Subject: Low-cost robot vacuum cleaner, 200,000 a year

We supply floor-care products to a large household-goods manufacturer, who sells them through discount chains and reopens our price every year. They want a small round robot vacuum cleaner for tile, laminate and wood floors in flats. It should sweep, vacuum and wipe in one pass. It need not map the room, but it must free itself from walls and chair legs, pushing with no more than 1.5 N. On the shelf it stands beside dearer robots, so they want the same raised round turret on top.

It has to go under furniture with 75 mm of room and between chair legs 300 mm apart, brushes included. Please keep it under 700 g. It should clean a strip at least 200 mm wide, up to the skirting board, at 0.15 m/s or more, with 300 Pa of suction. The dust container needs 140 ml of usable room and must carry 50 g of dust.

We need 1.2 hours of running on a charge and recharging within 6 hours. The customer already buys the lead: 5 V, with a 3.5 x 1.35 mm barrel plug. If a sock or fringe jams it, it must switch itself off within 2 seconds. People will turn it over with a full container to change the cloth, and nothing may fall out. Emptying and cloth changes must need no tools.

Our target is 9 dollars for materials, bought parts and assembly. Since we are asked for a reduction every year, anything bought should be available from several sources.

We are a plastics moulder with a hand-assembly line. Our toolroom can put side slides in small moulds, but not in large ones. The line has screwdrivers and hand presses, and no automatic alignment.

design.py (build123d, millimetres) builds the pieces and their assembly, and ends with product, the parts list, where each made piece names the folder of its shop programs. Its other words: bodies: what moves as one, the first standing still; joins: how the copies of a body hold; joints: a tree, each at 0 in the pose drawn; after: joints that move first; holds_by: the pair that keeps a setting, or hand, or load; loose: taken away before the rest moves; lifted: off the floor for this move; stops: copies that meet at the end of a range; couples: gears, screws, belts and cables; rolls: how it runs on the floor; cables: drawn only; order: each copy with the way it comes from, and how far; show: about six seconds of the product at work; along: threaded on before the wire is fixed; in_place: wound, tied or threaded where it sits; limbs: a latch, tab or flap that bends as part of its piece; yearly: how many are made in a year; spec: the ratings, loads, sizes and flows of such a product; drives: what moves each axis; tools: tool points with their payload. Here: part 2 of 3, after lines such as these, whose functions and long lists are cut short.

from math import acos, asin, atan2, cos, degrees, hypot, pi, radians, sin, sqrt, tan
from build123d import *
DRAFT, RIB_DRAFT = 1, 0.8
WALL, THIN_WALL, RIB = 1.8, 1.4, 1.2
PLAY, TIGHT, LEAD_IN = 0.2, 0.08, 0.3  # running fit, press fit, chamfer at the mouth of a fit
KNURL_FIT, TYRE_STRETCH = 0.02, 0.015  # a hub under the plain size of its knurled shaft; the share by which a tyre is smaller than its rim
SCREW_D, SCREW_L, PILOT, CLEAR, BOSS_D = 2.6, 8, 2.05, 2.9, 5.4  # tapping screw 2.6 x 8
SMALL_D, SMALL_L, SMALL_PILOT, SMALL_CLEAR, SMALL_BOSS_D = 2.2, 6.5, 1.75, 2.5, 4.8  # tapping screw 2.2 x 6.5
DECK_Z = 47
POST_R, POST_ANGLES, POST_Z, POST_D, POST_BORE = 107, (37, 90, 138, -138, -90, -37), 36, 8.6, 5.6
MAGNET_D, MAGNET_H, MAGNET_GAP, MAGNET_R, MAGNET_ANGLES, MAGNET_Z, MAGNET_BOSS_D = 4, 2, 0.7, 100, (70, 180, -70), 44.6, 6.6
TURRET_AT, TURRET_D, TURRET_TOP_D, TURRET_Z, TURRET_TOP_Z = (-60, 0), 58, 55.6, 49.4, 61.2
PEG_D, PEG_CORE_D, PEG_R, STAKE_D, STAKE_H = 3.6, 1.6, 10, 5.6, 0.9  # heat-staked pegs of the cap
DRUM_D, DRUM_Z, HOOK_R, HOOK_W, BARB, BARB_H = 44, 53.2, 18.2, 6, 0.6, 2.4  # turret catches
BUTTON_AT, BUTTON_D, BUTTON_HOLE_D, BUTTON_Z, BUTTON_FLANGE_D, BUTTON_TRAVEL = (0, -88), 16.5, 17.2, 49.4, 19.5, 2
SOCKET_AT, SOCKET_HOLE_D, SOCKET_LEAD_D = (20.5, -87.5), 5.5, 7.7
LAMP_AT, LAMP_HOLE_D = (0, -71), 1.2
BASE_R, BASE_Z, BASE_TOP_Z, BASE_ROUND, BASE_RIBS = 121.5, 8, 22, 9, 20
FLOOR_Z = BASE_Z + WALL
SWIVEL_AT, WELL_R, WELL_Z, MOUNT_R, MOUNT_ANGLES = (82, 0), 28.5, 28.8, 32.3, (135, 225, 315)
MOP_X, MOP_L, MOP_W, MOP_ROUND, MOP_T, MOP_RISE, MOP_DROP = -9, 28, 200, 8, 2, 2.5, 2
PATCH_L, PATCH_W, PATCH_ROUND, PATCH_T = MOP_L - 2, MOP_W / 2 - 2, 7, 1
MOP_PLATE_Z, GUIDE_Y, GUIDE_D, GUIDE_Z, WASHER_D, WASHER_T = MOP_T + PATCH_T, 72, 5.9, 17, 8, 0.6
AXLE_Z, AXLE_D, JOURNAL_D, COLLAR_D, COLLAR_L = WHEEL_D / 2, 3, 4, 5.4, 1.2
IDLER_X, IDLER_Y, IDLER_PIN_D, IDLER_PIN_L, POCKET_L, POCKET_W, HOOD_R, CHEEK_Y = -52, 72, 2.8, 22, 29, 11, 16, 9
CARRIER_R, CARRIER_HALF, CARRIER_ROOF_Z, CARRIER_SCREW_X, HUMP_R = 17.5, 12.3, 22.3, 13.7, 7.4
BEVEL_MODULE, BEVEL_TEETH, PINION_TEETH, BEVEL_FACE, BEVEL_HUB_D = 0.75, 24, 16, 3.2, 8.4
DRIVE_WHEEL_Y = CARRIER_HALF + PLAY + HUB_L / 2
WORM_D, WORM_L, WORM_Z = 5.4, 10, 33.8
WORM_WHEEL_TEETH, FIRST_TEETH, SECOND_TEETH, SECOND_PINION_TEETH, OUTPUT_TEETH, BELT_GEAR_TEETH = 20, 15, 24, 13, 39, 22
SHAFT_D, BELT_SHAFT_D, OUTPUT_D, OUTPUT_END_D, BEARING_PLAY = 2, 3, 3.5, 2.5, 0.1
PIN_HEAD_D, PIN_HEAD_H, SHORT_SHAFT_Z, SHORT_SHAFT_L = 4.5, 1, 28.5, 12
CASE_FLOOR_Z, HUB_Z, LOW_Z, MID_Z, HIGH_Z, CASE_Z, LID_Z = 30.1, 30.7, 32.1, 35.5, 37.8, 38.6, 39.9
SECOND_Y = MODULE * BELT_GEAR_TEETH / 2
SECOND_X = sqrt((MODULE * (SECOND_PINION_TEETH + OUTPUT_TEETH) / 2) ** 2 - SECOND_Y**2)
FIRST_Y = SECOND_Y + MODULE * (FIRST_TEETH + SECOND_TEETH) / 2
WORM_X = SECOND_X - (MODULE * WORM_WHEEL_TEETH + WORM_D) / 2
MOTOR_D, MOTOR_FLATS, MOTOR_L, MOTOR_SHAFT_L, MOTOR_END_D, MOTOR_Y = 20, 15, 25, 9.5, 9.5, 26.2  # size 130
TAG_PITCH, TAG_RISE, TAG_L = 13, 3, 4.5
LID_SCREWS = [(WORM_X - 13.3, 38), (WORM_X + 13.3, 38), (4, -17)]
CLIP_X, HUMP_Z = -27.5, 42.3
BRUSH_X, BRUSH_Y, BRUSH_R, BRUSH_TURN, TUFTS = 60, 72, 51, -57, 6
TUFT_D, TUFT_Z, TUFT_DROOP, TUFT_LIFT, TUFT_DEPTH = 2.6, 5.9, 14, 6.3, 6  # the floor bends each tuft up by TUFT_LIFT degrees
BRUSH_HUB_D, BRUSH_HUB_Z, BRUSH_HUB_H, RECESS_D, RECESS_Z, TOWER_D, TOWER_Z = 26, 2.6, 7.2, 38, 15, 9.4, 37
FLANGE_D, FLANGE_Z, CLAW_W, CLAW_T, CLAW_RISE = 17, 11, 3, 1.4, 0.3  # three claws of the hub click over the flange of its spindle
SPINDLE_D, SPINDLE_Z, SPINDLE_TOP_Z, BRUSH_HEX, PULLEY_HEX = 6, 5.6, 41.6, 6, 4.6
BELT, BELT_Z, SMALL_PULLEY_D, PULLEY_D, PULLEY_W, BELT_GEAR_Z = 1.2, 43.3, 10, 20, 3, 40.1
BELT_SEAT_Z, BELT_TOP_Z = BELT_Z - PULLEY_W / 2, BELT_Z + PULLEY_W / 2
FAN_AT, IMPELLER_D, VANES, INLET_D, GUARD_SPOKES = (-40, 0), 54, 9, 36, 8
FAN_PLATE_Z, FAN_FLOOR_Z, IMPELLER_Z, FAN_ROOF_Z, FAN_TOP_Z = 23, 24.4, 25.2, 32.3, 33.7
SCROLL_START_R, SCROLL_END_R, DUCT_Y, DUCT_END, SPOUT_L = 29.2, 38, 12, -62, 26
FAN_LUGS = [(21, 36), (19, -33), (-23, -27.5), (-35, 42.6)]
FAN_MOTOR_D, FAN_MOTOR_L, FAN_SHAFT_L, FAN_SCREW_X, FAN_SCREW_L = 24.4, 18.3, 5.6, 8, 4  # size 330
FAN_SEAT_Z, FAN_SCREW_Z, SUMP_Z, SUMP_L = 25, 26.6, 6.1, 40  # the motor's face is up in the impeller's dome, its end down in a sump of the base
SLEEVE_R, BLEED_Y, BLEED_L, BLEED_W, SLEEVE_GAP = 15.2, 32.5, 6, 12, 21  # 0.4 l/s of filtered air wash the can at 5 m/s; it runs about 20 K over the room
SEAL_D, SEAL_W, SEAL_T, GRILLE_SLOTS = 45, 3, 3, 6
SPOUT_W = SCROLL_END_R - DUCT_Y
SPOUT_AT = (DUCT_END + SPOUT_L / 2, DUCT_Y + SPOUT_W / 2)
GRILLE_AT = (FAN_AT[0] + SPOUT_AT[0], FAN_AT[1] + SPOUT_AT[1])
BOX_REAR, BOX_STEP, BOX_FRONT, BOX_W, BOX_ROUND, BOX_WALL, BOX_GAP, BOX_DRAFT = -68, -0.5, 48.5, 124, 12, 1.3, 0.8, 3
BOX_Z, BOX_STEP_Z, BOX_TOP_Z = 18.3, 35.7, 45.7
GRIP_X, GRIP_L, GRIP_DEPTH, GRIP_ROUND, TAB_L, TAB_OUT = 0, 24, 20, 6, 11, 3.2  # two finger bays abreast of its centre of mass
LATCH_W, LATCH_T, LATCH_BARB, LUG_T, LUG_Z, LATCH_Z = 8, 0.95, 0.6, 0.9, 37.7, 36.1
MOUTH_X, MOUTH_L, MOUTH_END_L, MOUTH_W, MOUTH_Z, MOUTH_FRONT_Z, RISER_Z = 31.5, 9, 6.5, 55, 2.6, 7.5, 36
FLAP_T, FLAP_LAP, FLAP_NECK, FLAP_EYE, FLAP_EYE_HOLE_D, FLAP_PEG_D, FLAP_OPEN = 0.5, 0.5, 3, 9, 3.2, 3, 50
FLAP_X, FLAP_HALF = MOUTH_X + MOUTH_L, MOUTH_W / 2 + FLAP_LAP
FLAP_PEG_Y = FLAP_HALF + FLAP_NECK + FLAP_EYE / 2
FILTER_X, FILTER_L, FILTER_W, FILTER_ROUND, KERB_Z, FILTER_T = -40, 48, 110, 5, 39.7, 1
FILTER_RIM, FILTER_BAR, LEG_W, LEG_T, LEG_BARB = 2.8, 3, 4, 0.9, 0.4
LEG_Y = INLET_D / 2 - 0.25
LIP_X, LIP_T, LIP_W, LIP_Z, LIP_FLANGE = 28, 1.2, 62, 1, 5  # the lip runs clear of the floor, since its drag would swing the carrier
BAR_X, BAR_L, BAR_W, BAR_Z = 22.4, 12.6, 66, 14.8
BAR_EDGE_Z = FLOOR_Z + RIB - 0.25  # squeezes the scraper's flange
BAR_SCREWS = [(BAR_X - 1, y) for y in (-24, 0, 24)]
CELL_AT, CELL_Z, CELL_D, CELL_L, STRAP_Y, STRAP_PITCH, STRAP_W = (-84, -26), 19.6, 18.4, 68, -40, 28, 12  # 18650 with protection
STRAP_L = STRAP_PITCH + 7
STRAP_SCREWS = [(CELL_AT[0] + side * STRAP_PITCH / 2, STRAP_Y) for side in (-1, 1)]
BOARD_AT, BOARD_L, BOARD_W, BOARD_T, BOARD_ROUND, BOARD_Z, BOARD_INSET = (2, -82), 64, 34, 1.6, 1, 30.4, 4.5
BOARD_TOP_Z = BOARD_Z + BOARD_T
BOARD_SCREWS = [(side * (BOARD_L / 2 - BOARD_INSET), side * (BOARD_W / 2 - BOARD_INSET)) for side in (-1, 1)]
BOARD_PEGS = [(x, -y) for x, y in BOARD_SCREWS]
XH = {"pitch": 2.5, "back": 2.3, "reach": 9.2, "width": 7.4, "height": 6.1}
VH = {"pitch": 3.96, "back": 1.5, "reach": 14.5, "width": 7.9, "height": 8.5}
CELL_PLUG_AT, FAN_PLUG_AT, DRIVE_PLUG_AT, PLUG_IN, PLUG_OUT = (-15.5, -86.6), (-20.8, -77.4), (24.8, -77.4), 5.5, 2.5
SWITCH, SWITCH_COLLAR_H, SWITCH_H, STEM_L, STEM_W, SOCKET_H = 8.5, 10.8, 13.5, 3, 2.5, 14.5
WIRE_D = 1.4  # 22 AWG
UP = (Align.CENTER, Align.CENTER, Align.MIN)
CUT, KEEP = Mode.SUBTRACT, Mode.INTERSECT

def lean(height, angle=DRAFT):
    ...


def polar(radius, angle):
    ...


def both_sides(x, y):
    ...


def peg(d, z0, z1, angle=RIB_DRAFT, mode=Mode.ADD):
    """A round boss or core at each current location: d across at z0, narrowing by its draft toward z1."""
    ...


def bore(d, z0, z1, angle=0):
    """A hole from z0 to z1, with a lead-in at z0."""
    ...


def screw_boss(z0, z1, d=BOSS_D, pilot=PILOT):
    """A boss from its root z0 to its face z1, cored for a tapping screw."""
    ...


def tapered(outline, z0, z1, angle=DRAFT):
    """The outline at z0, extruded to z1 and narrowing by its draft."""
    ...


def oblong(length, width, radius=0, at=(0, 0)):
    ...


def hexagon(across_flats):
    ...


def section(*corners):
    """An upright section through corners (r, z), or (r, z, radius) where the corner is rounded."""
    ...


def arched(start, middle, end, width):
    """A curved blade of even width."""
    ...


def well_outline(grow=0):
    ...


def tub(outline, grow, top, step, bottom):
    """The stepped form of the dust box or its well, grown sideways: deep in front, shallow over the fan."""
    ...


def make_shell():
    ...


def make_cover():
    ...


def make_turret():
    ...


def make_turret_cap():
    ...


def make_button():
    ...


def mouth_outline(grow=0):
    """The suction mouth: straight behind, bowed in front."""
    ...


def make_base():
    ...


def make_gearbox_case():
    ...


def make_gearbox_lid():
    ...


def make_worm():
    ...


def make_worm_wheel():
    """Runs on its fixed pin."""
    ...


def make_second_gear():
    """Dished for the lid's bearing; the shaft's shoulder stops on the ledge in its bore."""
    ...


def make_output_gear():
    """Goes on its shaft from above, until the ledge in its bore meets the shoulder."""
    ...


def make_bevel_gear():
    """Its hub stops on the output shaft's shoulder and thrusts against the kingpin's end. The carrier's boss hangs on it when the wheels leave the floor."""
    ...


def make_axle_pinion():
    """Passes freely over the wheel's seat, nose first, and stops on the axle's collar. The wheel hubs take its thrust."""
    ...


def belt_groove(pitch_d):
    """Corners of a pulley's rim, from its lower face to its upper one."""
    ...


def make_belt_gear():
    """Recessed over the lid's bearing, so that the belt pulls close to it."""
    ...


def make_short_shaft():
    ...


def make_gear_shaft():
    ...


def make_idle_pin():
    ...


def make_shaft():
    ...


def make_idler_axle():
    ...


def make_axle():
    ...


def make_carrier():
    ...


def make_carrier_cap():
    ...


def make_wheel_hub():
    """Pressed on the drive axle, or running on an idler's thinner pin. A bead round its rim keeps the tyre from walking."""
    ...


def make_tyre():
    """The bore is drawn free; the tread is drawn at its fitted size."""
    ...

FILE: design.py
# Side brushes


def make_brush_spindle():
    """Runs in its tower, with a hexagon at each end."""
    collar_z, top_z = RECESS_Z - PLAY, TOWER_Z + PLAY
    with BuildPart() as spindle:
        peg(SPINDLE_D, top_z, collar_z, -RIB_DRAFT)
        peg(8.4, collar_z, FLANGE_Z + RIB, -DRAFT)
        peg(FLANGE_D, FLANGE_Z, FLANGE_Z + RIB, DRAFT)
        add(tapered(hexagon(PULLEY_HEX), top_z, SPINDLE_TOP_Z, RIB_DRAFT))
        add(tapered(hexagon(BRUSH_HEX), FLANGE_Z, SPINDLE_Z, RIB_DRAFT))
        bore(SMALL_PILOT, SPINDLE_TOP_Z, SPINDLE_TOP_Z - SMALL_L)
        peg(3.4, SPINDLE_Z, SPINDLE_TOP_Z - SMALL_L - 1.5, RIB_DRAFT, CUT)
    return spindle.part


def make_brush_pulley():
    """Four spokes on a hub that the spindle's hexagon drives."""
    low, top, web_z, hub_z = BELT_SEAT_Z, BELT_TOP_Z, SPINDLE_TOP_Z + RIB, TOWER_Z + PLAY
    inner_r = PULLEY_D / 2 - WALL
    with BuildPart() as pulley:
        revolve(section((0, low), *belt_groove(PULLEY_D), (inner_r, top), (inner_r - 0.1, web_z), (0, web_z)), Axis.Z)
        with BuildSketch(Plane.XY.offset(low)):
            Circle(inner_r - 0.3)
            Circle(4.4, mode=CUT)
            with PolarLocations(0, 2, 45, 180):
                Rectangle(PULLEY_D, WALL, mode=CUT)
        extrude(amount=web_z - low, mode=CUT)
        with PolarLocations(inner_r / 2 + 1.8, 4, 45):
            add(tapered(oblong(inner_r - 2.6, RIB), web_z, top - 0.3))
        peg(8, hub_z, low, -DRAFT)
        add(tapered(hexagon(PULLEY_HEX + 0.1), hub_z, SPINDLE_TOP_Z, RIB_DRAFT), mode=CUT)
        peg(SMALL_CLEAR, SPINDLE_TOP_Z, web_z, 0, CUT)
    return pulley.part


def tuft_seat(k):
    """Where a tuft leaves the hub; its z points outward and droops toward the floor."""
    return Rot(0, 0, 360 / TUFTS * k) * Pos(BRUSH_HUB_D / 2, 0, TUFT_Z) * Rot(0, 90 + TUFT_DROOP, 0)


def claw_window():
    """The opening under a claw of the brush hub, through which the mould forms its catch; that slopes, so a firm pull takes the brush off."""
    face_r, catch_z = FLANGE_D / 2 + 0.1, FLANGE_Z + RIB + 0.1
    with BuildPart() as window:
        extrude(section((face_r - 1.3, BRUSH_HUB_Z), (face_r + 0.15, BRUSH_HUB_Z), (face_r, catch_z), (face_r - BARB, catch_z + CLAW_RISE), (face_r - 1.15, catch_z + CLAW_RISE)),
                amount=CLAW_W, both=True)
        add(tapered(oblong(BRUSH_HUB_D, CLAW_W + 0.5), BRUSH_HUB_Z, RECESS_Z, RIB_DRAFT), mode=KEEP)
    return window.part


def brush_hub_blank():
    """The hub as moulded, before the tufting machine drills it."""
    rim_r, top, socket_z = BRUSH_HUB_D / 2, BRUSH_HUB_Z + BRUSH_HUB_H, FLANGE_Z
    web_z, face_r, nose_z = BRUSH_HUB_Z + 2, FLANGE_D / 2 + 0.1, FLANGE_Z + RIB + 0.1 + CLAW_RISE
    with BuildPart() as hub:
        revolve(section((0, BRUSH_HUB_Z + 0.8), (rim_r - 5.5, BRUSH_HUB_Z + 0.8), (rim_r - 4.5, BRUSH_HUB_Z), (rim_r - 0.1, BRUSH_HUB_Z, 1.2), (rim_r, top),
                        (rim_r - THIN_WALL, top), (rim_r - THIN_WALL - 0.1, BRUSH_HUB_Z + 2), (0, BRUSH_HUB_Z + 2)), Axis.Z)
        with PolarLocations(rim_r / 2 + 1.7, TUFTS):
            add(tapered(oblong(rim_r - 4.6, TUFT_D + 1.6), BRUSH_HUB_Z + 2, top - 0.2))
        peg(9.4, socket_z, BRUSH_HUB_Z + 2, -RIB_DRAFT)
        add(tapered(hexagon(BRUSH_HEX + PLAY), socket_z, SPINDLE_Z - 0.6, RIB_DRAFT), mode=CUT)
        with BuildPart(mode=Mode.PRIVATE) as claw:
            extrude(section((face_r - BARB, web_z), (face_r + CLAW_T + 0.2, web_z), (face_r + CLAW_T, nose_z + 1.5), (face_r + 0.1, nose_z + 1.5), (face_r - BARB, nose_z + 0.3)),
                    amount=CLAW_W, both=True)
            add(tapered(oblong(BRUSH_HUB_D, CLAW_W + 0.1), web_z, RECESS_Z, RIB_DRAFT), mode=KEEP)
        with PolarLocations(0, 3, 180 / TUFTS):
            add(claw.part)
            add(claw_window(), mode=CUT)
    return hub.part


def make_brush_hub():
    with BuildPart() as hub:
        add(brush_hub_blank())
        with Locations([tuft_seat(k) for k in range(TUFTS)]):
            peg(TUFT_D, 1, -TUFT_DEPTH, 0, CUT)
    return hub.part


def make_tuft():
    length, root_pitch = BRUSH_R - BRUSH_HUB_D / 2, 0.5
    with BuildPart() as tuft:
        peg(TUFT_D + TIGHT, 1, -TUFT_DEPTH, 0)
        for row, count in enumerate((3, 4, 5, 4, 3)):
            for k in range(count):
                up, across = (row - 2) * root_pitch * sin(pi / 3), (k - (count - 1) / 2) * root_pitch
                way = Vector(-0.5 * up - lean(length, TUFT_LIFT), 2.6 * across + 0.9 * up, length)
                with Locations(Plane((up, across, 0.5), z_dir=way)):
                    Cone(0.22, 0.33, length - 0.5 - (row + k) % 3 * 0.6, align=UP)
    return tuft.part


def belt_span():
    return hypot(SWIVEL_AT[0] + SECOND_X - BRUSH_X, BRUSH_Y - SECOND_Y)


def make_belt():
    """A square rubber belt, stretched by 9 % from the small pulley at the origin to the large one on +x."""
    span = belt_span()
    normal = 90 + degrees(asin((PULLEY_D - SMALL_PULLEY_D) / 2 / span))
    with BuildPart() as belt:
        with BuildSketch():
            for grow, mode in ((BELT / 2, Mode.ADD), (-BELT / 2, CUT)):
                small, large = SMALL_PULLEY_D / 2 + grow, PULLEY_D / 2 + grow
                near = [Vector(polar(small, side * normal)) for side in (1, -1)]
                far = [Vector(span, 0) + Vector(polar(large, side * normal)) for side in (1, -1)]
                with BuildLine():
                    ThreePointArc(near[0], (-small, 0), near[1])
                    ThreePointArc(far[0], (span + large, 0), far[1])
                    Line(near[0], far[0])
                    Line(near[1], far[1])
                make_face(mode=mode)
        extrude(amount=BELT / 2, both=True)
    return belt.part


# Fan


def scroll(grow=0):
    """The spiral round the impeller and the duct that leaves it toward the rear."""
    tongue = 180 - degrees(asin((DUCT_Y - grow) / (SCROLL_START_R + grow)))
    points = [polar(SCROLL_START_R + grow + (SCROLL_END_R - SCROLL_START_R) * k / 4, angle) for k, angle in enumerate((tongue, 230, 303, 376, 450))]
    with BuildSketch() as outline:
        with BuildLine():
            ThreePointArc(points[:3])
            ThreePointArc(points[2:])
            Polyline(points[4], (DUCT_END - grow, SCROLL_END_R + grow), (DUCT_END - grow, DUCT_Y - grow), points[0])
        make_face()
    return outline.sketch


def scroll_wall(grow, z0, z1):
    with BuildPart() as form:
        loft([Pos(0, 0, z0) * scroll(grow), Pos(0, 0, z1) * scroll(grow - lean(abs(z1 - z0)))], ruled=True)
    return form.part


def make_fan_housing():
    with BuildPart() as housing:
        add(scroll_wall(THIN_WALL, FAN_FLOOR_Z, FAN_TOP_Z))
        with Locations(FAN_LUGS):
            peg(8.4, FAN_FLOOR_Z, FAN_FLOOR_Z + THIN_WALL, DRAFT)
            peg(CLEAR, FAN_FLOOR_Z, FAN_FLOOR_Z + THIN_WALL, 0, CUT)
        add(scroll_wall(0, FAN_FLOOR_Z, FAN_ROOF_Z), mode=CUT)
        # Inlet with a finger guard of curved spokes
        with BuildSketch(Plane.XY.offset(FAN_ROOF_Z)):
            Circle(INLET_D / 2)
            Circle(5.5, mode=CUT)
            with PolarLocations(0, GUARD_SPOKES):
                add(arched(polar(5, 0), polar(12, 22), polar(INLET_D / 2 + 1, 50), RIB), mode=CUT)
        extrude(amount=THIN_WALL, mode=CUT)
    return housing.part


def keyhole(grow=0):
    """The sleeve round the fan's motor, and the channel that feeds it from the spiral."""
    length = BLEED_Y + BLEED_L / 2 + 0.5
    with BuildSketch() as outline:
        Circle(SLEEVE_R + grow)
        add(oblong(BLEED_W + 1 + 2 * grow, length + grow, 1 + grow, (0, (length + grow) / 2)))
    return outline.sketch


def make_fan_plate():
    with BuildPart() as plate:
        add(scroll_wall(THIN_WALL, FAN_FLOOR_Z, FAN_PLATE_Z))
        with Locations(FAN_LUGS):
            peg(8.4, FAN_FLOOR_Z, FAN_PLATE_Z, DRAFT)
            peg(CLEAR, FAN_FLOOR_Z, FAN_PLATE_Z, 0, CUT)
        # Lip that locates the housing, and the spout down to the grille
        add(scroll_wall(-0.1, FAN_FLOOR_Z, FAN_FLOOR_Z + 1))
        add(scroll_wall(-1.1, FAN_FLOOR_Z + 1, FAN_FLOOR_Z), mode=CUT)
        add(tapered(oblong(SPOUT_L + 0.8, SPOUT_W + 0.8, 1.5, SPOUT_AT), FAN_PLATE_Z, FLOOR_Z + RIB, RIB_DRAFT))
        add(tapered(oblong(SPOUT_L - 2.4, SPOUT_W - 2.4, 0.6, SPOUT_AT), FAN_FLOOR_Z, FLOOR_Z + RIB, RIB_DRAFT), mode=CUT)
        # Cooling air leaves the spiral by a port, passes both sides of the motor, and goes out with the leads to the rear vents
        foot_z = FLOOR_Z + PLAY
        with BuildPart(mode=Mode.PRIVATE) as sleeve:
            add(tapered(keyhole(THIN_WALL - 0.1), FAN_PLATE_Z, foot_z, RIB_DRAFT))
            add(tapered(keyhole(), FAN_PLATE_Z, foot_z, -RIB_DRAFT), mode=CUT)
            add(tapered(oblong(2 * SLEEVE_GAP, SLEEVE_GAP, at=(0, -SLEEVE_GAP)), FAN_PLATE_Z, foot_z, -RIB_DRAFT), mode=CUT)
        add(sleeve.part)
        add(tapered(oblong(BLEED_W, BLEED_L, 1, (0, BLEED_Y)), FAN_FLOOR_Z, FAN_PLATE_Z), mode=CUT)
        # Raised seat of the 330-size motor: pilot 6.2, two M2 at 16
        peg(FAN_MOTOR_D + 5.6, FAN_FLOOR_Z, FAN_SCREW_Z, 45)
        peg(FAN_MOTOR_D + 0.6, FAN_PLATE_Z, FAN_SEAT_Z, 3, CUT)
        bore(6.4, FAN_SEAT_Z, FAN_SCREW_Z)
        with PolarLocations(FAN_SCREW_X, 2):
            peg(2.3, FAN_SEAT_Z, FAN_SCREW_Z, 0, CUT)
    return plate.part


def make_impeller():
    """Domed over the motor's seat; the shaft bottoms in its blind bore."""
    disc_z, dome_z, vane_z, rim_r = IMPELLER_Z, FAN_SCREW_Z + 2.3, FAN_ROOF_Z - 0.8, IMPELLER_D / 2
    hub_z, dome_r, foot_r = FAN_SEAT_Z + 1.4, FAN_SCREW_X + 3, FAN_MOTOR_D / 2 + 4.2
    with BuildPart() as impeller:
        revolve(section((0, hub_z), (2.4, hub_z), (2.5, dome_z), (dome_r, dome_z), (foot_r, disc_z), (rim_r, disc_z), (rim_r, disc_z + RIB),
                        (foot_r + 0.4, disc_z + RIB), (dome_r + 0.4, dome_z + RIB), (2.8, dome_z + RIB), (2.2, vane_z), (0, vane_z)), Axis.Z)
        with PolarLocations(0, VANES):
            add(tapered(arched(polar(foot_r + 0.2, 0), polar(21.5, -15), polar(rim_r - 0.8, -32), RIB), disc_z + RIB, vane_z))
        bore(SHAFT_D - KNURL_FIT, hub_z, FAN_SEAT_Z + FAN_SHAFT_L)
    return impeller.part


def make_fan_seal():
    """Soft open-cell foam, drawn free; the dust box squeezes it by a third, with about 1 N."""
    with BuildPart() as seal:
        with BuildSketch():
            Circle(SEAL_D / 2)
            Circle(SEAL_D / 2 - SEAL_W, mode=CUT)
        extrude(amount=SEAL_T)
    return seal.part


def make_grille():
    with BuildPart() as grille:
        add(tapered(oblong(SPOUT_L + 2, SPOUT_W + 2, 2), FLOOR_Z, FLOOR_Z + RIB))
        add(tapered(oblong(SPOUT_L - 1.3, SPOUT_W - 1.3, 1.2), FLOOR_Z, BASE_Z))
        with GridLocations(0, 3.8, 1, GRILLE_SLOTS):
            add(tapered(oblong(SPOUT_L - 4, 2.8, 1), FLOOR_Z + RIB, BASE_Z), mode=CUT)
    return grille.part


# Dust box, filter, mop and scraper


def filter_outline(grow=0):
    return oblong(FILTER_L + 2 * grow, FILTER_W + 2 * grow, FILTER_ROUND + grow)


def box_outline(grow=0):
    """The dust box from above: waisted by a bay on each side, which leaves a finger 17 x 24 beside the lid's tab."""
    with BuildSketch() as outline:
        add(well_outline(grow))
        with Locations(both_sides(GRIP_X, BOX_W / 2)):
            RectangleRounded(GRIP_L - 2 * grow, 2 * (GRIP_DEPTH - grow), GRIP_ROUND - grow, mode=CUT)
        fillet([v for v in outline.vertices() if abs(v.Y) > BOX_W / 2 - GRIP_ROUND and abs(v.X - GRIP_X) < GRIP_L], 4 + grow)
    return outline.sketch


def mouth_relief():
    """What is cut from the mouth's front, so that crumbs pass under it and stop at its back."""
    back = MOUTH_X + 2.5
    with BuildPart() as relief:
        extrude(section((back, MOUTH_Z), (back + 2.5, MOUTH_FRONT_Z), (back + MOUTH_L, MOUTH_FRONT_Z), (back + MOUTH_L, MOUTH_Z)), amount=MOUTH_W / 2 + 1, both=True)
    return relief.part


def latch_places():
    """The foot of each finger bay; x points out of the box."""
    return [Pos(GRIP_X, side * (BOX_W / 2 - GRIP_DEPTH)) * Rot(0, 0, side * 90) for side in (1, -1)]


def dust_box(head_d, head_h):
    """The box, whose two pegs end in heads of this size over the flap."""
    shelf_z, head_z = BOX_STEP_Z + BOX_WALL, RISER_Z + FLAP_T
    with BuildPart() as box:
        add(tub(box_outline, 0, BOX_TOP_Z, BOX_STEP_Z, BOX_Z))
        add(tub(box_outline, -BOX_WALL, BOX_TOP_Z, shelf_z, BOX_Z + BOX_WALL), mode=CUT)
        # The mouth reaches down to the floor; its riser ends under the flap, whose two pegs stand beside it
        add(tapered(mouth_outline(), BOX_Z, MOUTH_Z, RIB_DRAFT))
        add(tapered(mouth_outline(), BOX_Z + BOX_WALL, RISER_Z, RIB_DRAFT))
        add(tapered(mouth_outline(-RIB), RISER_Z, MOUTH_Z, RIB_DRAFT), mode=CUT)
        add(mouth_relief(), mode=CUT)
        with Locations(both_sides(FLAP_X, FLAP_PEG_Y)):
            peg(FLAP_PEG_D, RISER_Z, BOX_Z + BOX_WALL, -RIB_DRAFT)
            peg(FLAP_PEG_D, RISER_Z, head_z)
            peg(head_d, head_z, head_z + head_h)
            add(tapered(oblong(1, FLAP_EYE - 1), RISER_Z, BOX_Z + BOX_WALL, -RIB_DRAFT))
        # Lugs for the lid's latches
        with Locations(latch_places()):
            add(tapered(oblong(2 * LUG_T, LATCH_W), BOX_TOP_Z, LUG_Z, RIB_DRAFT))
        # Kerb that parts the clean side under the filter from the dirt, and the outlet to the fan
        with Locations((FILTER_X, 0)):
            add(tapered(filter_outline(), shelf_z, KERB_Z))
            add(tapered(filter_outline(-RIB), shelf_z, KERB_Z, 0), mode=CUT)
        with Locations(FAN_AT):
            peg(INLET_D, shelf_z, BOX_STEP_Z, DRAFT, CUT)
    return box.part


def dust_box_blank():
    """As moulded: the pegs stand out by what their heat-staked heads will take."""
    tip_d = FLAP_PEG_D - 2 * lean(FLAP_T, RIB_DRAFT)
    return dust_box(tip_d, STAKE_H * (STAKE_D / tip_d) ** 2)


def make_dust_box():
    return dust_box(STAKE_D, STAKE_H)


def flap_corners():
    """A leaf over the riser, hung by two necks from two eyes; its hinge line is x = 0."""
    neck, eye, back = FLAP_NECK / 2, FLAP_EYE / 2, -MOUTH_L - FLAP_LAP
    half = [(back, FLAP_HALF, 2), (-neck, FLAP_HALF, 0.5), (-neck, FLAP_PEG_Y - eye, 0.5), (-eye, FLAP_PEG_Y - eye, 2), (-eye, FLAP_PEG_Y + eye, 2),
            (eye, FLAP_PEG_Y + eye, 2), (eye, FLAP_PEG_Y - eye, 2), (neck, FLAP_PEG_Y - eye, 0.5)]
    return half + [(x, -y, radius) for x, y, radius in half[::-1]]


def make_flap():
    """Soft rubber that lies shut on the riser and keeps the dirt in; about 40 Pa twist its necks and lift it."""
    with BuildPart() as flap:
        with BuildSketch() as leaf:
            Polygon([corner[:2] for corner in flap_corners()[::-1]], align=None)
            for x, y, radius in flap_corners():
                fillet(leaf.vertices().sort_by_distance((x, y, 0))[0], radius)
            with Locations(both_sides(0, FLAP_PEG_Y)):
                Circle(FLAP_EYE_HOLE_D / 2, mode=CUT)
        extrude(amount=FLAP_T)
    return flap.part


def latch_window():
    """The opening over a latch of the lid, through which the mould forms its catch; that slopes, so a thumb under the tab lifts the lid. The box's wall is at x = 0."""
    face = LUG_T + 0.1
    with BuildPart() as window:
        extrude(section((face - 0.85, LUG_Z - 0.4), (face - LATCH_BARB, LUG_Z - 0.4), (face, LUG_Z), (face + 0.12, DECK_Z), (face - 0.97, DECK_Z)), amount=LATCH_W, both=True)
        add(tapered(oblong(LATCH_W, LATCH_W + 0.4), LATCH_Z, DECK_Z, -RIB_DRAFT), mode=KEEP)
    return window.part


def make_dust_box_lid():
    lip_z, face = BOX_TOP_Z - 2.8, LUG_T + 0.1
    with BuildPart() as lid:
        add(tapered(box_outline(), BOX_TOP_Z, DECK_Z))
        add(tapered(box_outline(-0.1 - BOX_WALL), BOX_TOP_Z, lip_z, BOX_DRAFT))
        add(tapered(box_outline(-BOX_WALL - RIB - 0.1), lip_z, BOX_TOP_Z), mode=CUT)
        # A tab and a latch in each finger bay: gripping the box presses the latches shut
        with BuildPart(mode=Mode.PRIVATE) as latch:
            extrude(section((face - LATCH_BARB, BOX_TOP_Z), (face - LATCH_BARB, LUG_Z - 0.6), (face + 0.2, LATCH_Z), (face + LATCH_T, LATCH_Z), (face + LATCH_T + 0.2, BOX_TOP_Z)),
                    amount=LATCH_W, both=True)
            add(tapered(oblong(LATCH_W, LATCH_W + 0.2), BOX_TOP_Z, BOX_STEP_Z, RIB_DRAFT), mode=KEEP)
        with Locations(latch_places()):
            add(tapered(oblong(2 * TAB_OUT, TAB_L, 1.5), BOX_TOP_Z, DECK_Z))
            add(latch.part)
            add(latch_window(), mode=CUT)
    return lid.part


def filter_panes():
    """The frame's five openings, as prisms; the bars next to the middle one carry the legs."""
    edges = [LEG_Y - FILTER_BAR, LEG_Y, (FILTER_W / 2 + LEG_Y - FILTER_RIM - RIB) / 2, (FILTER_W / 2 + LEG_Y - FILTER_RIM + RIB) / 2, FILTER_W / 2 - FILTER_RIM]
    edges = [-y for y in edges[::-1]] + edges
    return [tapered(oblong(FILTER_L - 2 * FILTER_RIM, end - start, 2.5, (0, (start + end) / 2)), KERB_Z, KERB_Z + FILTER_T, -DRAFT) for start, end in zip(edges[::2], edges[1::2])]


def make_filter_frame():
    """Two legs snap through the box's outlet, so the filter stays in when the box is tipped out; pinched from below, they let go."""
    catch_z = BOX_STEP_Z - 0.1
    with BuildPart() as frame:
        add(tapered(filter_outline(), KERB_Z, KERB_Z + FILTER_T))
        add(tapered(filter_outline(-0.1 - RIB), KERB_Z, KERB_Z - 1.8, 0))
        add(tapered(filter_outline(-0.1 - 2 * RIB), KERB_Z - 1.8, KERB_Z), mode=CUT)
        add(filter_panes(), mode=CUT)
        with BuildPart(mode=Mode.PRIVATE) as leg:
            tip = INLET_D / 2 + LEG_BARB
            extrude(section((LEG_Y, KERB_Z), (LEG_Y - LEG_T - 0.2, KERB_Z), (LEG_Y - LEG_T, catch_z - 1.3), (LEG_Y - 0.1, catch_z - 1.3), (tip, catch_z - 0.3), (tip, catch_z),
                            (LEG_Y - 0.08, catch_z)), amount=LEG_W, both=True)
            add(tapered(oblong(2 * INLET_D, LEG_W), KERB_Z, FAN_TOP_Z, RIB_DRAFT), mode=KEEP)
        with PolarLocations(0, 2, 90):
            add(leg.part)
    return frame.part


def flat(outline, thickness):
    """A piece cut from sheet."""
    with BuildPart() as piece:
        extrude(outline, amount=thickness)
    return piece.part


def make_filter_cloth():
    return flat(filter_outline(), FILTER_T)


def make_hook_patch():
    return flat(oblong(PATCH_L, PATCH_W, PATCH_ROUND), PATCH_T)


def make_mop_cloth():
    return flat(oblong(MOP_L, MOP_W, MOP_ROUND), MOP_T)


def make_mop_plate():
    """Backs the whole cloth. Its rim stops under the base, and the washer heads on its pegs keep it when the robot is picked up."""
    rim_z, top_z = BASE_Z - MOP_RISE, MOP_PLATE_Z + RIB
    with BuildPart() as plate:
        add(tapered(oblong(MOP_L, MOP_W, MOP_ROUND), rim_z, MOP_PLATE_Z, 15))
        add(tapered(oblong(MOP_L - 2 * RIB, MOP_W - 2 * RIB, MOP_ROUND - RIB), rim_z, top_z, 15), mode=CUT)
        with Locations(both_sides(0, GUIDE_Y)):
            screw_boss(top_z, GUIDE_Z + MOP_DROP)
    return plate.part


def scraper_corners():
    """A T whose blade thins toward the floor."""
    half = [(LIP_T / 2 - 0.2, LIP_Z), (LIP_T / 2, FLOOR_Z), (LIP_FLANGE / 2, FLOOR_Z), (LIP_FLANGE / 2, FLOOR_Z + RIB)]
    return half + [(-x, z) for x, z in half[::-1]]


def make_scraper():
    with BuildPart() as scraper:
        extrude(section(*scraper_corners()), amount=LIP_W / 2, both=True)
    return scraper.part


def make_clamp_bar():
    with BuildPart() as bar:
        add(tapered(oblong(BAR_L, BAR_W, 2.5, (BAR_X, 0)), BAR_EDGE_Z, BAR_Z + RIB))
        add(tapered(oblong(BAR_L - 2 * RIB, BAR_W - 2 * RIB, 1.3, (BAR_X, 0)), BAR_EDGE_Z, BAR_Z), mode=CUT)
        with Locations(BAR_SCREWS):
            peg(SMALL_CLEAR, BAR_Z, BAR_Z + RIB, 0, CUT)
    return bar.part


# Cell strap and board


def strap_plan():
    return tapered(oblong(STRAP_L, STRAP_W, 3), 0, CELL_D)


def make_cell_strap():
    with BuildPart() as strap:
        with BuildSketch(Plane.XZ):
            Circle(CELL_D / 2 + THIN_WALL)
            Rectangle(2 * STRAP_PITCH, 2 * THIN_WALL)
            Circle(CELL_D / 2, mode=CUT)
        extrude(amount=STRAP_W, both=True)
        add(strap_plan(), mode=KEEP)
        with PolarLocations(STRAP_PITCH / 2, 2):
            peg(CLEAR, 0, THIN_WALL, 0, CUT)
    return strap.part


def make_board():
    with BuildPart() as board:
        with BuildSketch():
            RectangleRounded(BOARD_L, BOARD_W, BOARD_ROUND)
            with Locations(BOARD_SCREWS + BOARD_PEGS):
                Circle(2.7 / 2, mode=CUT)
            with Locations((CELL_PLUG_AT[0] - BOARD_AT[0], CELL_PLUG_AT[1] - BOARD_AT[1])), GridLocations(0, VH["pitch"], 1, 2):
                Circle(1.7 / 2, mode=CUT)
        extrude(amount=BOARD_T)
    return board.part


# Bought parts


def tapping_screw(d, length):
    with BuildPart() as screw:
        head_r, head_h = 0.95 * d, 0.83 * d
        revolve(section((0, -length), (0.1 * d, -length), (d / 2, 0.8 * d - length), (d / 2, 0), (head_r, 0), (head_r, head_h, 0.4 * d), (0, head_h)), Axis.Z)
        with Locations((0, 0, head_h)), PolarLocations(0, 2, 0, 180):
            Box(d, 0.2 * d, d, mode=CUT)
    return screw.part


def make_screw():
    return tapping_screw(SCREW_D, SCREW_L)


def make_mop_screw():
    with BuildPart() as screw:
        add(make_screw())
        peg(WASHER_D, 0, WASHER_T, 0)
    return screw.part


def make_small_screw():
    return tapping_screw(SMALL_D, SMALL_L)


def make_motor_screw():
    with BuildPart() as screw:
        revolve(section((0, -FAN_SCREW_L), (0.75, -FAN_SCREW_L), (1, 0.25 - FAN_SCREW_L), (1, 0), (2, 0), (2, 1.6, 0.9), (0, 1.6)), Axis.Z)
        with Locations((0, 0, 1.6)), PolarLocations(0, 2, 0, 180):
            Box(2, 0.4, 1.6, mode=CUT)
    return screw.part


def make_magnet():
    with BuildPart() as magnet:
        Cylinder(MAGNET_D / 2, MAGNET_H, align=UP)
        chamfer(magnet.edges().filter_by(GeomType.CIRCLE), 0.15)
    return magnet.part


def make_drive_motor():
    with BuildPart() as motor:
        with BuildSketch():
            Circle(MOTOR_D / 2)
            Rectangle(MOTOR_D, MOTOR_FLATS, mode=KEEP)
        extrude(amount=-MOTOR_L)
        peg(6, 0, 1.6, 0)
        peg(MOTOR_END_D, -MOTOR_L, -MOTOR_L - 2, 0)
        with Locations([(side * TAG_PITCH / 2, TAG_RISE - 0.2, -MOTOR_L - TAG_L / 2) for side in (-1, 1)]):
            Box(2, 0.4, TAG_L)
        peg(SHAFT_D + 0.05, 1.6, -MOTOR_L, 0, CUT)
    return motor.part


def make_drive_rotor():
    with BuildPart() as rotor:
        peg(SHAFT_D, 0.2 - MOTOR_L, MOTOR_SHAFT_L, 0)
    return rotor.part


def make_fan_motor():
    with BuildPart() as motor:
        peg(FAN_MOTOR_D, 0, -FAN_MOTOR_L, 0)
        peg(6.2, 0, 1, 0)
        with Locations([(side * TAG_PITCH / 2, -FAN_MOTOR_D / 2, TAG_RISE - 0.2 - FAN_MOTOR_L) for side in (-1, 1)]):
            Box(2, 2 * TAG_L, 0.4)
        peg(SHAFT_D + 0.05, 1, 1 - FAN_MOTOR_L, 0, CUT)
        with PolarLocations(FAN_SCREW_X, 2):
            peg(2, 0, -3, 0, CUT)
    return motor.part


def make_fan_rotor():
    with BuildPart() as rotor:
        peg(SHAFT_D, 1.2 - FAN_MOTOR_L, FAN_SHAFT_L, 0)
    return rotor.part


def make_capacitor():
    """A ceramic disc whose leads lie across a motor's two tags."""
    with BuildPart() as capacitor:
        with Locations((0, 0, 0.25)):
            Box(TAG_PITCH + 1, 0.5, 0.5)
            Cylinder(2.2, 1.8, rotation=(90, 0, 0))
    return capacitor.part


def make_cell():
    with BuildPart() as cell:
        Cylinder(CELL_D / 2, CELL_L)
        fillet(cell.edges().filter_by(GeomType.CIRCLE), 0.8)
    return cell.part


def make_switch():
    with BuildPart() as switch:
        Box(SWITCH, SWITCH, SWITCH, align=UP)
        add(tapered(oblong(4.1, 4.1), SWITCH, 3.5 - BUTTON_TRAVEL + 1, 0), mode=CUT)
    return switch.part


def make_switch_plunger():
    with BuildPart() as plunger:
        add(tapered(oblong(4, 4), 4.5, SWITCH_COLLAR_H, 0))
        add(tapered(oblong(STEM_L, STEM_W), SWITCH_COLLAR_H, SWITCH_H, 0))
    return plunger.part


def make_charging_socket():
    """Takes a 3.5 x 1.35 barrel plug from above."""
    with BuildPart() as socket:
        Box(8, 9, SOCKET_H - 3, align=UP)
        peg(6.4, SOCKET_H - 3, SOCKET_H, 0)
        bore(3.8, SOCKET_H, SOCKET_H - 8)
        peg(1.3, SOCKET_H - 8, SOCKET_H - 1.5, 0)
    return socket.part


def make_lamp():
    """A 3 mm LED on its spacer."""
    with BuildPart() as lamp:
        revolve(section((0, 0), (2, 0), (2, 9.5), (1.5, 9.5), (1.5, 14, 1.4), (0, 14)), Axis.Z)
    return lamp.part


def plug_nose(kind, grow=0):
    """The keyed end of a two-way plug, lying along x in a header whose pins stand at the origin."""
    with BuildPart() as nose:
        with BuildSketch(Plane.YZ.offset(kind["reach"])), Locations((0, kind["height"] / 2)):
            Rectangle(kind["width"] - 1.6 + 2 * grow, kind["height"] - 2 + 2 * grow)
            with Locations((0, kind["height"] / 4)):
                Rectangle(1.6 + 2 * grow, kind["height"] / 2)
        extrude(amount=-PLUG_IN)
    return nose.part


def jst_header(kind):
    with BuildPart() as header:
        with Locations(((kind["reach"] - kind["back"]) / 2, 0)):
            Box(kind["reach"] + kind["back"], kind["width"], kind["height"], align=UP)
        add(plug_nose(kind, -TIGHT / 4), mode=CUT)
    return header.part


def jst_plug(kind):
    with BuildPart() as plug:
        add(plug_nose(kind))
        with Locations((kind["reach"] + PLUG_OUT / 2, 0, 0.4)):
            Box(PLUG_OUT, kind["width"], kind["height"] - 0.4, align=UP)
    return plug.part


def make_header():
    return jst_header(XH)


def make_plug():
    return jst_plug(XH)


def make_cell_header():
    return jst_header(VH)


def make_cell_plug():
    return jst_plug(VH)


# Places


def meshed(turn, teeth, mate, way):
    """The angle of a gear that lies in direction way from one that stands at turn, tooth in gap."""
    return way + 180 + 180 / mate - (turn - way) * teeth / mate


def spot(at, z=0, turn=0):
    return Pos(*at, z) * Rot(0, 0, turn)


def geared(x, y, z=0):
    """A point of the gearbox in the product."""
    return [SWIVEL_AT[0] + x, SWIVEL_AT[1] + y, z]


FIRST_TURN = 180 / WORM_WHEEL_TEETH
SECOND_TURN = meshed(FIRST_TURN, FIRST_TEETH, SECOND_TEETH, -90)

OUTPUT_TURN = meshed(SECOND_TURN, SECOND_PINION_TEETH, OUTPUT_TEETH, 180 + degrees(atan2(SECOND_Y, SECOND_X)))
IDLE_TURN = meshed(0, BELT_GEAR_TEETH, BELT_GEAR_TEETH, -90)
BELT_TURN = degrees(atan2(BRUSH_Y - SECOND_Y, BRUSH_X - SWIVEL_AT[0] - SECOND_X))
DRIVE_TAG_Y, DRIVE_TAG_Z = MOTOR_Y + MOTOR_L + TAG_L, WORM_Z + TAG_RISE
FAN_TAG_Y, FAN_TAG_Z = -FAN_MOTOR_D / 2 - TAG_L, FAN_SEAT_Z - FAN_MOTOR_L + TAG_RISE

if __name__ == "__main__":
    across, flipped = Rot(90, 0, 0), Rot(180, 0, 0)
    swivel, fan = spot(SWIVEL_AT), spot(FAN_AT)
    motor_place = swivel * Pos(WORM_X, MOTOR_Y, WORM_Z) * across
    brushes = [spot(at, turn=-BRUSH_TURN if at[1] > 0 else BRUSH_TURN) for at in both_sides(BRUSH_X, BRUSH_Y)]
    wheels = [spot(at, AXLE_Z) * across for at in both_sides(SWIVEL_AT[0], DRIVE_WHEEL_Y) + both_sides(IDLER_X, IDLER_Y)]
    magnets = [polar(MAGNET_R, a) for a in MAGNET_ANGLES]
    motor_plugs, cell_plug = [spot(FAN_PLUG_AT, BOARD_TOP_Z, 180), spot(DRIVE_PLUG_AT, BOARD_TOP_Z)], spot(CELL_PLUG_AT, BOARD_TOP_Z, 180)
    screw, small_screw, motor_screw, mop_screw = make_screw(), make_small_screw(), make_motor_screw(), make_mop_screw()
    wheel_hub, tyre, idler_axle, belt_gear, belt = make_wheel_hub(), make_tyre(), make_idler_axle(), make_belt_gear(), make_belt()
    spindle, pulley, brush_hub, tuft = make_brush_spindle(), make_brush_pulley(), make_brush_hub(), make_tuft()
    magnet, patch, capacitor, header, plug = make_magnet(), make_hook_patch(), make_capacitor(), make_header(), make_plug()

    assembly = Compound(children=[
        Pos(0, 0, 0) * make_base(),  # Base-1
        Pos(0, 0, 0) * make_shell(),  # Shell-1
        Pos(0, 0, 0) * make_cover(),  # Cover-1
        spot(TURRET_AT) * make_turret(),  # Turret-1
        spot(TURRET_AT) * make_turret_cap(),  # Turret cap-1
        spot(BUTTON_AT) * make_button(),  # Button-1
        *[spot(at, z) * magnet for z in (MAGNET_Z - MAGNET_H, MAGNET_Z + MAGNET_GAP) for at in magnets],  # Magnet
        swivel * make_gearbox_case(),  # Gearbox case-1
        swivel * make_gearbox_lid(),  # Gearbox lid-1
        motor_place * make_drive_motor(),  # Drive motor-1
        motor_place * make_drive_rotor(),  # Drive rotor-1
        swivel * Pos(WORM_X, FIRST_Y + WORM_L / 2, WORM_Z) * across * make_worm(),  # Worm-1
        swivel * spot((SECOND_X, FIRST_Y), turn=FIRST_TURN) * make_worm_wheel(),  # Worm wheel-1
        swivel * Pos(SECOND_X, FIRST_Y, SHORT_SHAFT_Z) * make_short_shaft(),  # Short shaft-1
        swivel * spot((SECOND_X, SECOND_Y), turn=SECOND_TURN) * make_second_gear(),  # Second gear-1
        swivel * Pos(SECOND_X, SECOND_Y) * make_gear_shaft(),  # Gear shaft-1
        swivel * Pos(SECOND_X, -SECOND_Y) * make_idle_pin(),  # Idle pin-1
        swivel * Pos(SECOND_X, SECOND_Y) * belt_gear,  # Belt gear-1
        swivel * spot((SECOND_X, -SECOND_Y), turn=IDLE_TURN) * belt_gear,  # Belt gear-2
        swivel * Rot(0, 0, OUTPUT_TURN) * make_output_gear(),  # Output gear-1
        swivel * make_shaft(),  # Shaft-1
        swivel * Pos(0, 0, AXLE_Z) * make_bevel_gear(),  # Bevel gear-1
        swivel * make_carrier(),  # Carrier-1
        swivel * make_carrier_cap(),  # Carrier cap-1
        swivel * Pos(0, 0, AXLE_Z) * across * make_axle(),  # Axle-1
        swivel * Pos(0, 0, AXLE_Z) * across * Rot(0, 0, 180 / PINION_TEETH) * make_axle_pinion(),  # Axle pinion-1
        *[place * wheel_hub for place in wheels],  # Wheel hub
        *[place * tyre for place in wheels],  # Tyre
        *[place * idler_axle for place in wheels[2:]],  # Idler axle
        *[place * spindle for place in brushes],  # Brush spindle
        *[place * pulley for place in brushes],  # Brush pulley
        *[place * brush_hub for place in brushes],  # Brush hub
        *[place * tuft_seat(k) * tuft for place in brushes for k in range(TUFTS)],  # Tuft
        *[swivel * spot((SECOND_X, side * SECOND_Y), BELT_Z, side * BELT_TURN) * belt for side in (1, -1)],  # Belt
        fan * make_fan_plate(),  # Fan plate-1
        fan * make_fan_housing(),  # Fan housing-1
        fan * Pos(0, 0, FAN_SEAT_Z) * make_fan_motor(),  # Fan motor-1
        fan * Pos(0, 0, FAN_SEAT_Z) * make_fan_rotor(),  # Fan rotor-1
        fan * make_impeller(),  # Impeller-1
        fan * Pos(0, 0, FAN_TOP_Z) * make_fan_seal(),  # Fan seal-1
        spot(GRILLE_AT) * make_grille(),  # Grille-1
        swivel * Pos(WORM_X, DRIVE_TAG_Y - 1.2, DRIVE_TAG_Z) * capacitor,  # Capacitor-1
        fan * Pos(0, FAN_TAG_Y + 2, FAN_TAG_Z) * capacitor,  # Capacitor-2
        Pos(0, 0, 0) * make_dust_box(),  # Dust box-1
        Pos(0, 0, 0) * make_dust_box_lid(),  # Dust box lid-1
        Pos(FLAP_X, 0, RISER_Z) * make_flap(),  # Flap-1
        Pos(FILTER_X, 0) * make_filter_frame(),  # Filter frame-1
        Pos(FILTER_X, 0, KERB_Z + FILTER_T) * make_filter_cloth(),  # Filter cloth-1
        Pos(LIP_X, 0) * make_scraper(),  # Scraper-1
        Pos(0, 0, 0) * make_clamp_bar(),  # Clamp bar-1
        Pos(MOP_X, 0) * make_mop_plate(),  # Mop plate-1
        *[spot(at, MOP_T) * patch for at in both_sides(MOP_X, MOP_W / 4)],  # Hook patch
        Pos(MOP_X, 0) * make_mop_cloth(),  # Mop cloth-1
        spot(CELL_AT, CELL_Z) * across * make_cell(),  # Cell-1
        Pos(CELL_AT[0], STRAP_Y, CELL_Z) * make_cell_strap(),  # Cell strap-1
        spot(BOARD_AT, BOARD_Z) * make_board(),  # Board-1
        spot(BUTTON_AT, BOARD_TOP_Z) * make_switch(),  # Switch-1
        spot(BUTTON_AT, BOARD_TOP_Z) * make_switch_plunger(),  # Switch plunger-1
        spot(SOCKET_AT, BOARD_TOP_Z) * make_charging_socket(),  # Charging socket-1
        spot(LAMP_AT, BOARD_TOP_Z) * make_lamp(),  # Lamp-1
        *[place * header for place in motor_plugs],  # Header
        *[place * plug for place in motor_plugs],  # Plug
        cell_plug * make_cell_header(),  # Cell header-1
        cell_plug * make_cell_plug(),  # Cell plug-1
        *[spot(polar(POST_R, a), POST_Z - WALL) * flipped * screw for a in POST_ANGLES],  # Screw
        *[swivel * spot(polar(MOUNT_R, a), CASE_FLOOR_Z) * screw for a in MOUNT_ANGLES],  # Screw
        *[fan * spot(at, FAN_FLOOR_Z + THIN_WALL) * screw for at in FAN_LUGS],  # Screw
        *[spot(at, CELL_Z + THIN_WALL) * screw for at in STRAP_SCREWS],  # Screw
        *[spot(BOARD_AT) * spot(at, BOARD_TOP_Z) * screw for at in BOARD_SCREWS],  # Screw
        *[swivel * spot(at, LID_Z) * small_screw for at in LID_SCREWS],  # Small screw
        *[swivel * Pos(side * CARRIER_SCREW_X, 0, AXLE_Z - THIN_WALL) * flipped * small_screw for side in (1, -1)],  # Small screw
        *[place * Pos(0, 0, SPINDLE_TOP_Z + RIB) * small_screw for place in brushes],  # Small screw
        *[spot(at, BAR_Z + RIB) * small_screw for at in BAR_SCREWS],  # Small screw
        *[fan * Pos(side * FAN_SCREW_X, 0, FAN_SCREW_Z) * motor_screw for side in (1, -1)],  # Motor screw
        *[spot(at, GUIDE_Z + MOP_DROP) * mop_screw for at in both_sides(MOP_X, GUIDE_Y)],  # Mop screw
    ])


def made(folder, material, finish, **more):
    return {"folder": folder, "material": material, "finish": finish, **more}


def bought(name, finish, material, grams, **more):
    return {"bought": name, "finish": finish, "material": material, "grams": grams, **more}


def copies(name, first, last):
    return [f"{name}-{k}" for k in range(first, last + 1)]


def hinge(name, moves, at, axis, on="frame"):
    return {"name": name, "type": "hinge", "on": on, "moves": moves, "at": list(at), "axis": axis}


def put(names, way=(0, 0, 1), travel=45):
    return {"put": [names] if isinstance(names, str) else names, "from": list(way), "travel": travel}


def lead(finish, *points):
    """A wire through points (x, y, z, direction)."""
    return {"d": WIRE_D, "finish": finish, "through": [["frame", [x, y, z], list(way)] for x, y, z, way in points]}


def from_plug(kind, at, way, side):
    """Where a lead leaves its plug, toward +x (way 1) or -x; side 1 is the plus."""
    return at[0] + way * (kind["reach"] + PLUG_OUT), at[1] - way * side * kind["pitch"] / 2, BOARD_TOP_Z + kind["height"] / 2, (way, 0, 0)


def drive_lead(finish, side):
    """From the board round the front of the dust well, through the gearbox's fork, to a tag of the drive motor."""
    x, y, z, _ = start = from_plug(XH, DRIVE_PLUG_AT, 1, side)
    run_x, run_z, tag_x = SWIVEL_AT[0] + CLIP_X + side * WIRE_D / 2, CASE_FLOOR_Z + 3.5, SWIVEL_AT[0] + WORM_X + side * TAG_PITCH / 2
    turn_y, tag_y = DRIVE_TAG_Y + 0.7 + side * 1.2, DRIVE_TAG_Y - 0.5
    return lead(finish, start, (x + 11 + side, y + 8, z, (0.6, 1, 0)), (run_x, -46, run_z, Y), (run_x, 0, run_z, Y), (run_x, 40, run_z - side * 0.7, Y),
                (run_x + 15, turn_y, run_z - side * 1.5, X), (tag_x - 7, turn_y, run_z + 0.8 - side * 0.8, (1, 0, 0.2)), (tag_x, tag_y, DRIVE_TAG_Z - 0.6, (1, -0.3 * side - 0.3, 0.2)))


def fan_lead(finish, side):
    """From the board over the idler's hood, down to the floor and into the sump, to a tag of the fan motor."""
    x, y, z, _ = start = from_plug(XH, FAN_PLUG_AT, -1, side)
    tag_x, run_x = FAN_AT[0] + side * TAG_PITCH / 2, x - 8 + side * XH["pitch"] / 2
    return lead(finish, start, (run_x, y + x - run_x, z - 2, (0, 1, -0.4)), (run_x + side * 1.5, -48, FAN_PLATE_Z - 3, (0, 1, -0.7)),
                (tag_x, FAN_TAG_Y - 11, FLOOR_Z + 2, (0, 1, -0.25)), (tag_x, FAN_TAG_Y + 0.5, FAN_TAG_Z + 0.4, Y))


def cell_lead(finish, side):
    """From the board over the idler's hood to the end of the cell."""
    x, y, z, _ = start = from_plug(VH, CELL_PLUG_AT, -1, side)
    end_y = CELL_AT[1] - CELL_L / 2
    return lead(finish, start, (IDLER_X, y + 4 - side / 2, FAN_TOP_Z, (-1, 0.4, -0.2)),
                (CELL_AT[0] + 12, end_y - 6 + side * 0.9, CELL_Z + 6, (-1, 0.4, -0.5)), (CELL_AT[0] + 3 + side * 1.5, end_y, CELL_Z + 2, (-0.5, 1, -0.2)))


X, Y, Z, DOWN = (1, 0, 0), (0, 1, 0), (0, 0, 1), (0, 0, -1)
WHITE, BLACK, GREY, NATURAL = "#f4f3f0 plastic", "#141416 plastic", "#b9bdc9 plastic", "#f1efe6 plastic"
POM, STEEL = "acetal (POM)", "cold-heading steel C10C"
DRIVE_MOTOR = "brushed DC motor size 130 with knurled shaft, 3.7 V 1.8 W, 8000 rpm, 0.9 mN m rated, 3.6 mN m stall"
FAN_MOTOR = "carbon-brush DC motor size 330 with knurled shaft, 3.7 V 3.7 W, 11000 rpm, 1.6 mN m rated, 5 mN m stall"
PUSH_SWITCH = "latching push switch 8.5 x 8.5, 30 V 0.3 A, with its return spring"
DRIVE_RPM, FAN_RPM, GEAR_EFFICIENCY = 8000, 11000, 0.4  # a greased worm of 6 degrees lead, and two spur stages

product = {
    "name": "Round bump-and-go robot vacuum cleaner",
    "yearly": 200000,
    "pieces": {
        "Base": made("base", "ABS", BLACK),
        "Shell": made("shell", "ABS", WHITE),
        "Cover": made("cover", "ABS", WHITE),
        "Turret": made("turret", "ABS", WHITE),
        "Turret cap": made("turret_cap", "ABS", WHITE, set=True),
        "Button": made("button", "ABS", WHITE),
        "Gearbox case": made("gearbox_case", "ABS", BLACK),
        "Gearbox lid": made("gearbox_lid", POM, BLACK),
        "Worm": made("worm", POM, NATURAL),
        "Worm wheel": made("worm_wheel", "PA6", NATURAL),
        "Second gear": made("second_gear", POM, NATURAL),
        "Output gear": made("output_gear", "PA6", NATURAL),
        "Belt gear": made("belt_gear", POM, NATURAL),
        "Bevel gear": made("bevel_gear", POM, NATURAL),
        "Axle pinion": made("axle_pinion", "PA6", NATURAL),
        "Short shaft": made("short_shaft", STEEL, "nickel"),
        "Gear shaft": made("gear_shaft", STEEL, "nickel"),
        "Idle pin": made("idle_pin", STEEL, "nickel"),
        "Shaft": made("shaft", STEEL, "nickel"),
        "Idler axle": made("idler_axle", STEEL, "nickel"),
        "Axle": made("axle", STEEL, "nickel"),
        "Carrier": made("carrier", "ABS", BLACK),
        "Carrier cap": made("carrier_cap", "ABS", BLACK),
        "Wheel hub": made("wheel_hub", "ABS", BLACK),
        "Tyre": made("tyre", "TPE", "black rubber"),
        "Brush spindle": made("brush_spindle", POM, BLACK),
        "Brush pulley": made("brush_pulley", POM, BLACK),
        "Brush hub": made("brush_hub", "PP", BLACK),
        "Fan plate": made("fan_plate", "ABS", BLACK),
        "Fan housing": made("fan_housing", "ABS", BLACK),
        "Impeller": made("impeller", "ABS", BLACK),
        "Fan seal": made("fan_seal", "foam", "dark grey foam"),
        "Grille": made("grille", "ABS", GREY),
        "Dust box": made("dust_box", "ABS", GREY, set=True),
        "Dust box lid": made("dust_box_lid", "ABS", GREY),
        "Flap": made("flap", "silicone", "#d5d8da rubber"),
        "Filter frame": made("filter_frame", "ABS", GREY),
        "Filter cloth": made("filter_cloth", "felt", "white felt"),
        "Scraper": made("scraper", "TPE", "#d8d8d0 plastic"),
        "Clamp bar": made("clamp_bar", "ABS", BLACK),
        "Mop plate": made("mop_plate", "ABS", BLACK),
        "Hook patch": made("hook_patch", "fabric", "white fabric"),
        "Mop cloth": made("mop_cloth", "fabric", "light grey fabric"),
        "Cell strap": made("cell_strap", "ABS", BLACK),
        "Board": made("board", "FR4", "#d9c27c plastic"),
        "Drive motor": bought(DRIVE_MOTOR, "zinc steel", "steel", 16),
        "Drive rotor": bought(DRIVE_MOTOR, "steel", "steel", 0.9),
        "Fan motor": bought(FAN_MOTOR, "zinc steel", "steel", 26, threads=[
            {"male": False, "d": 2, "pitch": 0.4, "from": [side * FAN_SCREW_X, 0, 0], "to": [side * FAN_SCREW_X, 0, -3]} for side in (1, -1)]),
        "Fan rotor": bought(FAN_MOTOR, "steel", "steel", 0.5),
        "Capacitor": bought("ceramic disc capacitor 100 nF 50 V", "#d9772e plastic", "ceramic", 0.2),
        "Cell": bought("lithium-ion cell 18650, 3.7 V 2400 mAh, sleeved with protection circuit and thermistor", "#1f6fe0 plastic", "steel", 46),
        "Switch": bought(PUSH_SWITCH, "#8d8f94 plastic", "PA6", 0.8),
        "Switch plunger": bought(PUSH_SWITCH, WHITE, POM, 0.2),
        "Charging socket": bought("upright DC socket 3.5 x 1.35, 5 V 2 A", BLACK, "PA6", 1.2),
        "Lamp": bought("blue LED 3 mm, 3 V 20 mA, on a spacer", "#3a7bff plastic", "PC", 0.3),
        "Header": bought("JST S2B-XH-A header, 2 ways, 3 A", NATURAL, "PA6", 0.3),
        "Plug": bought("JST XHP-2 plug with crimped contacts, 3 A", NATURAL, "PA6", 0.3),
        "Cell header": bought("JST B2PS-VH header, 2 ways, 10 A", NATURAL, "PA6", 0.7),
        "Cell plug": bought("JST VHR-2N plug with crimped contacts, 10 A", NATURAL, "PA6", 0.8),
        "Belt": bought("square rubber drive belt 1.2 x 180", "#d5d8da rubber", "rubber", 0.3),
        "Tuft": bought("nylon bristle tuft 2.6 x 44, filaments 0.2, with anchor wire", "#0e0e10 plastic", "PA6", 0.15, flexible=True),
        "Magnet": {"bought": "MAGNET 4x2"},
        "Screw": {"bought": "TAPPING 2.6x8"},
        "Small screw": {"bought": "TAPPING 2.2x6.5"},
        "Motor screw": {"bought": "ISO7045 M2x4"},  # locked by a dry nylon patch on its thread, which does no harm to the ABS plate
        "Mop screw": bought("washer-head tapping screw 2.6 x 8, head 8", "zinc steel", "steel", 0.7, threads=[
            {"male": True, "d": SCREW_D, "pitch": -1.1, "from": [0, 0, 0], "to": [0, 0, -SCREW_L]}]),
    },
    "bodies": {
        "frame": ["Base-1"],
        "carrier": ["Carrier-1", "Carrier cap-1", *copies("Small screw", 4, 5)],
        "axle": ["Axle-1", "Axle pinion-1", *copies("Wheel hub", 1, 2), *copies("Tyre", 1, 2)],
        "output": ["Shaft-1", "Output gear-1", "Bevel gear-1"],
        "second": ["Gear shaft-1", "Second gear-1", "Belt gear-1"],
        "first": ["Worm wheel-1"],
        "rotor": ["Drive rotor-1", "Worm-1"],
        "idle": ["Idle pin-1", "Belt gear-2"],
        "left brush": ["Brush spindle-1", "Brush pulley-1", "Small screw-6", "Brush hub-1", *copies("Tuft", 1, TUFTS)],
        "right brush": ["Brush spindle-2", "Brush pulley-2", "Small screw-7", "Brush hub-2", *copies("Tuft", TUFTS + 1, 2 * TUFTS)],
        "left idler": ["Wheel hub-3", "Tyre-3"],
        "right idler": ["Wheel hub-4", "Tyre-4"],
        "impeller": ["Fan rotor-1", "Impeller-1"],
        "button": ["Switch plunger-1", "Button-1"],
        "cover": ["Cover-1", "Turret-1", "Turret cap-1", *copies("Magnet", 4, 6)],
        "dust box": ["Dust box-1", "Dust box lid-1", "Flap-1", "Filter frame-1", "Filter cloth-1"],
        "mop plate": ["Mop plate-1", *copies("Hook patch", 1, 2), *copies("Mop screw", 1, 2)],
        "mop": ["Mop cloth-1"],
    },
    "joins": [
        *[[hub, shaft, "press"] for hub, shaft in (
            ("Worm-1", "Drive rotor-1"), ("Impeller-1", "Fan rotor-1"), ("Gearbox case-1", "Short shaft-1"), ("Second gear-1", "Gear shaft-1"),
            ("Belt gear-1", "Gear shaft-1"), ("Belt gear-2", "Idle pin-1"), ("Output gear-1", "Shaft-1"), ("Bevel gear-1", "Shaft-1"),
            ("Axle pinion-1", "Axle-1"), ("Wheel hub-1", "Axle-1"), ("Wheel hub-2", "Axle-1"), ("Button-1", "Switch plunger-1"))],
        *[[pin, "Base-1", "snap"] for pin in copies("Idler axle", 1, 2)],
        *[[f"Tyre-{k}", f"Wheel hub-{k}", "press"] for k in range(1, 5)],
        *[[f"Tuft-{k + 1}", f"Brush hub-{k // TUFTS + 1}", "press"] for k in range(2 * TUFTS)],  # each is anchored by a wire staple
        *[[*pair, "press"] for pair in (("Plug-1", "Header-1"), ("Plug-2", "Header-2"), ("Cell plug-1", "Cell header-1"))],  # the connector's own friction lock
        *[[f"Brush hub-{k}", f"Brush spindle-{k}", "snap"] for k in (1, 2)],
        ["Dust box lid-1", "Dust box-1", "snap"],
        ["Filter frame-1", "Dust box-1", "snap"],
        ["Dust box-1", "Flap-1", "stake"],
        ["Turret cap-1", "Turret-1", "stake"],
        ["Turret-1", "Cover-1", "snap"],
        *[[f"Magnet-{k}", "Shell-1" if k < 4 else "Cover-1", "glue"] for k in range(1, 7)],
        ["Filter cloth-1", "Filter frame-1", "glue"],  # heat-bonded all round
        ["Fan seal-1", "Fan housing-1", "glue"],
        *[[patch, "Mop plate-1", "glue"] for patch in copies("Hook patch", 1, 2)],
        *[[part, "Board-1", "solder"] for part in ("Switch-1", "Charging socket-1", "Lamp-1", "Cell header-1", *copies("Header", 1, 2))],
        ["Capacitor-1", "Drive motor-1", "solder"],
        ["Capacitor-2", "Fan motor-1", "solder"],
    ],
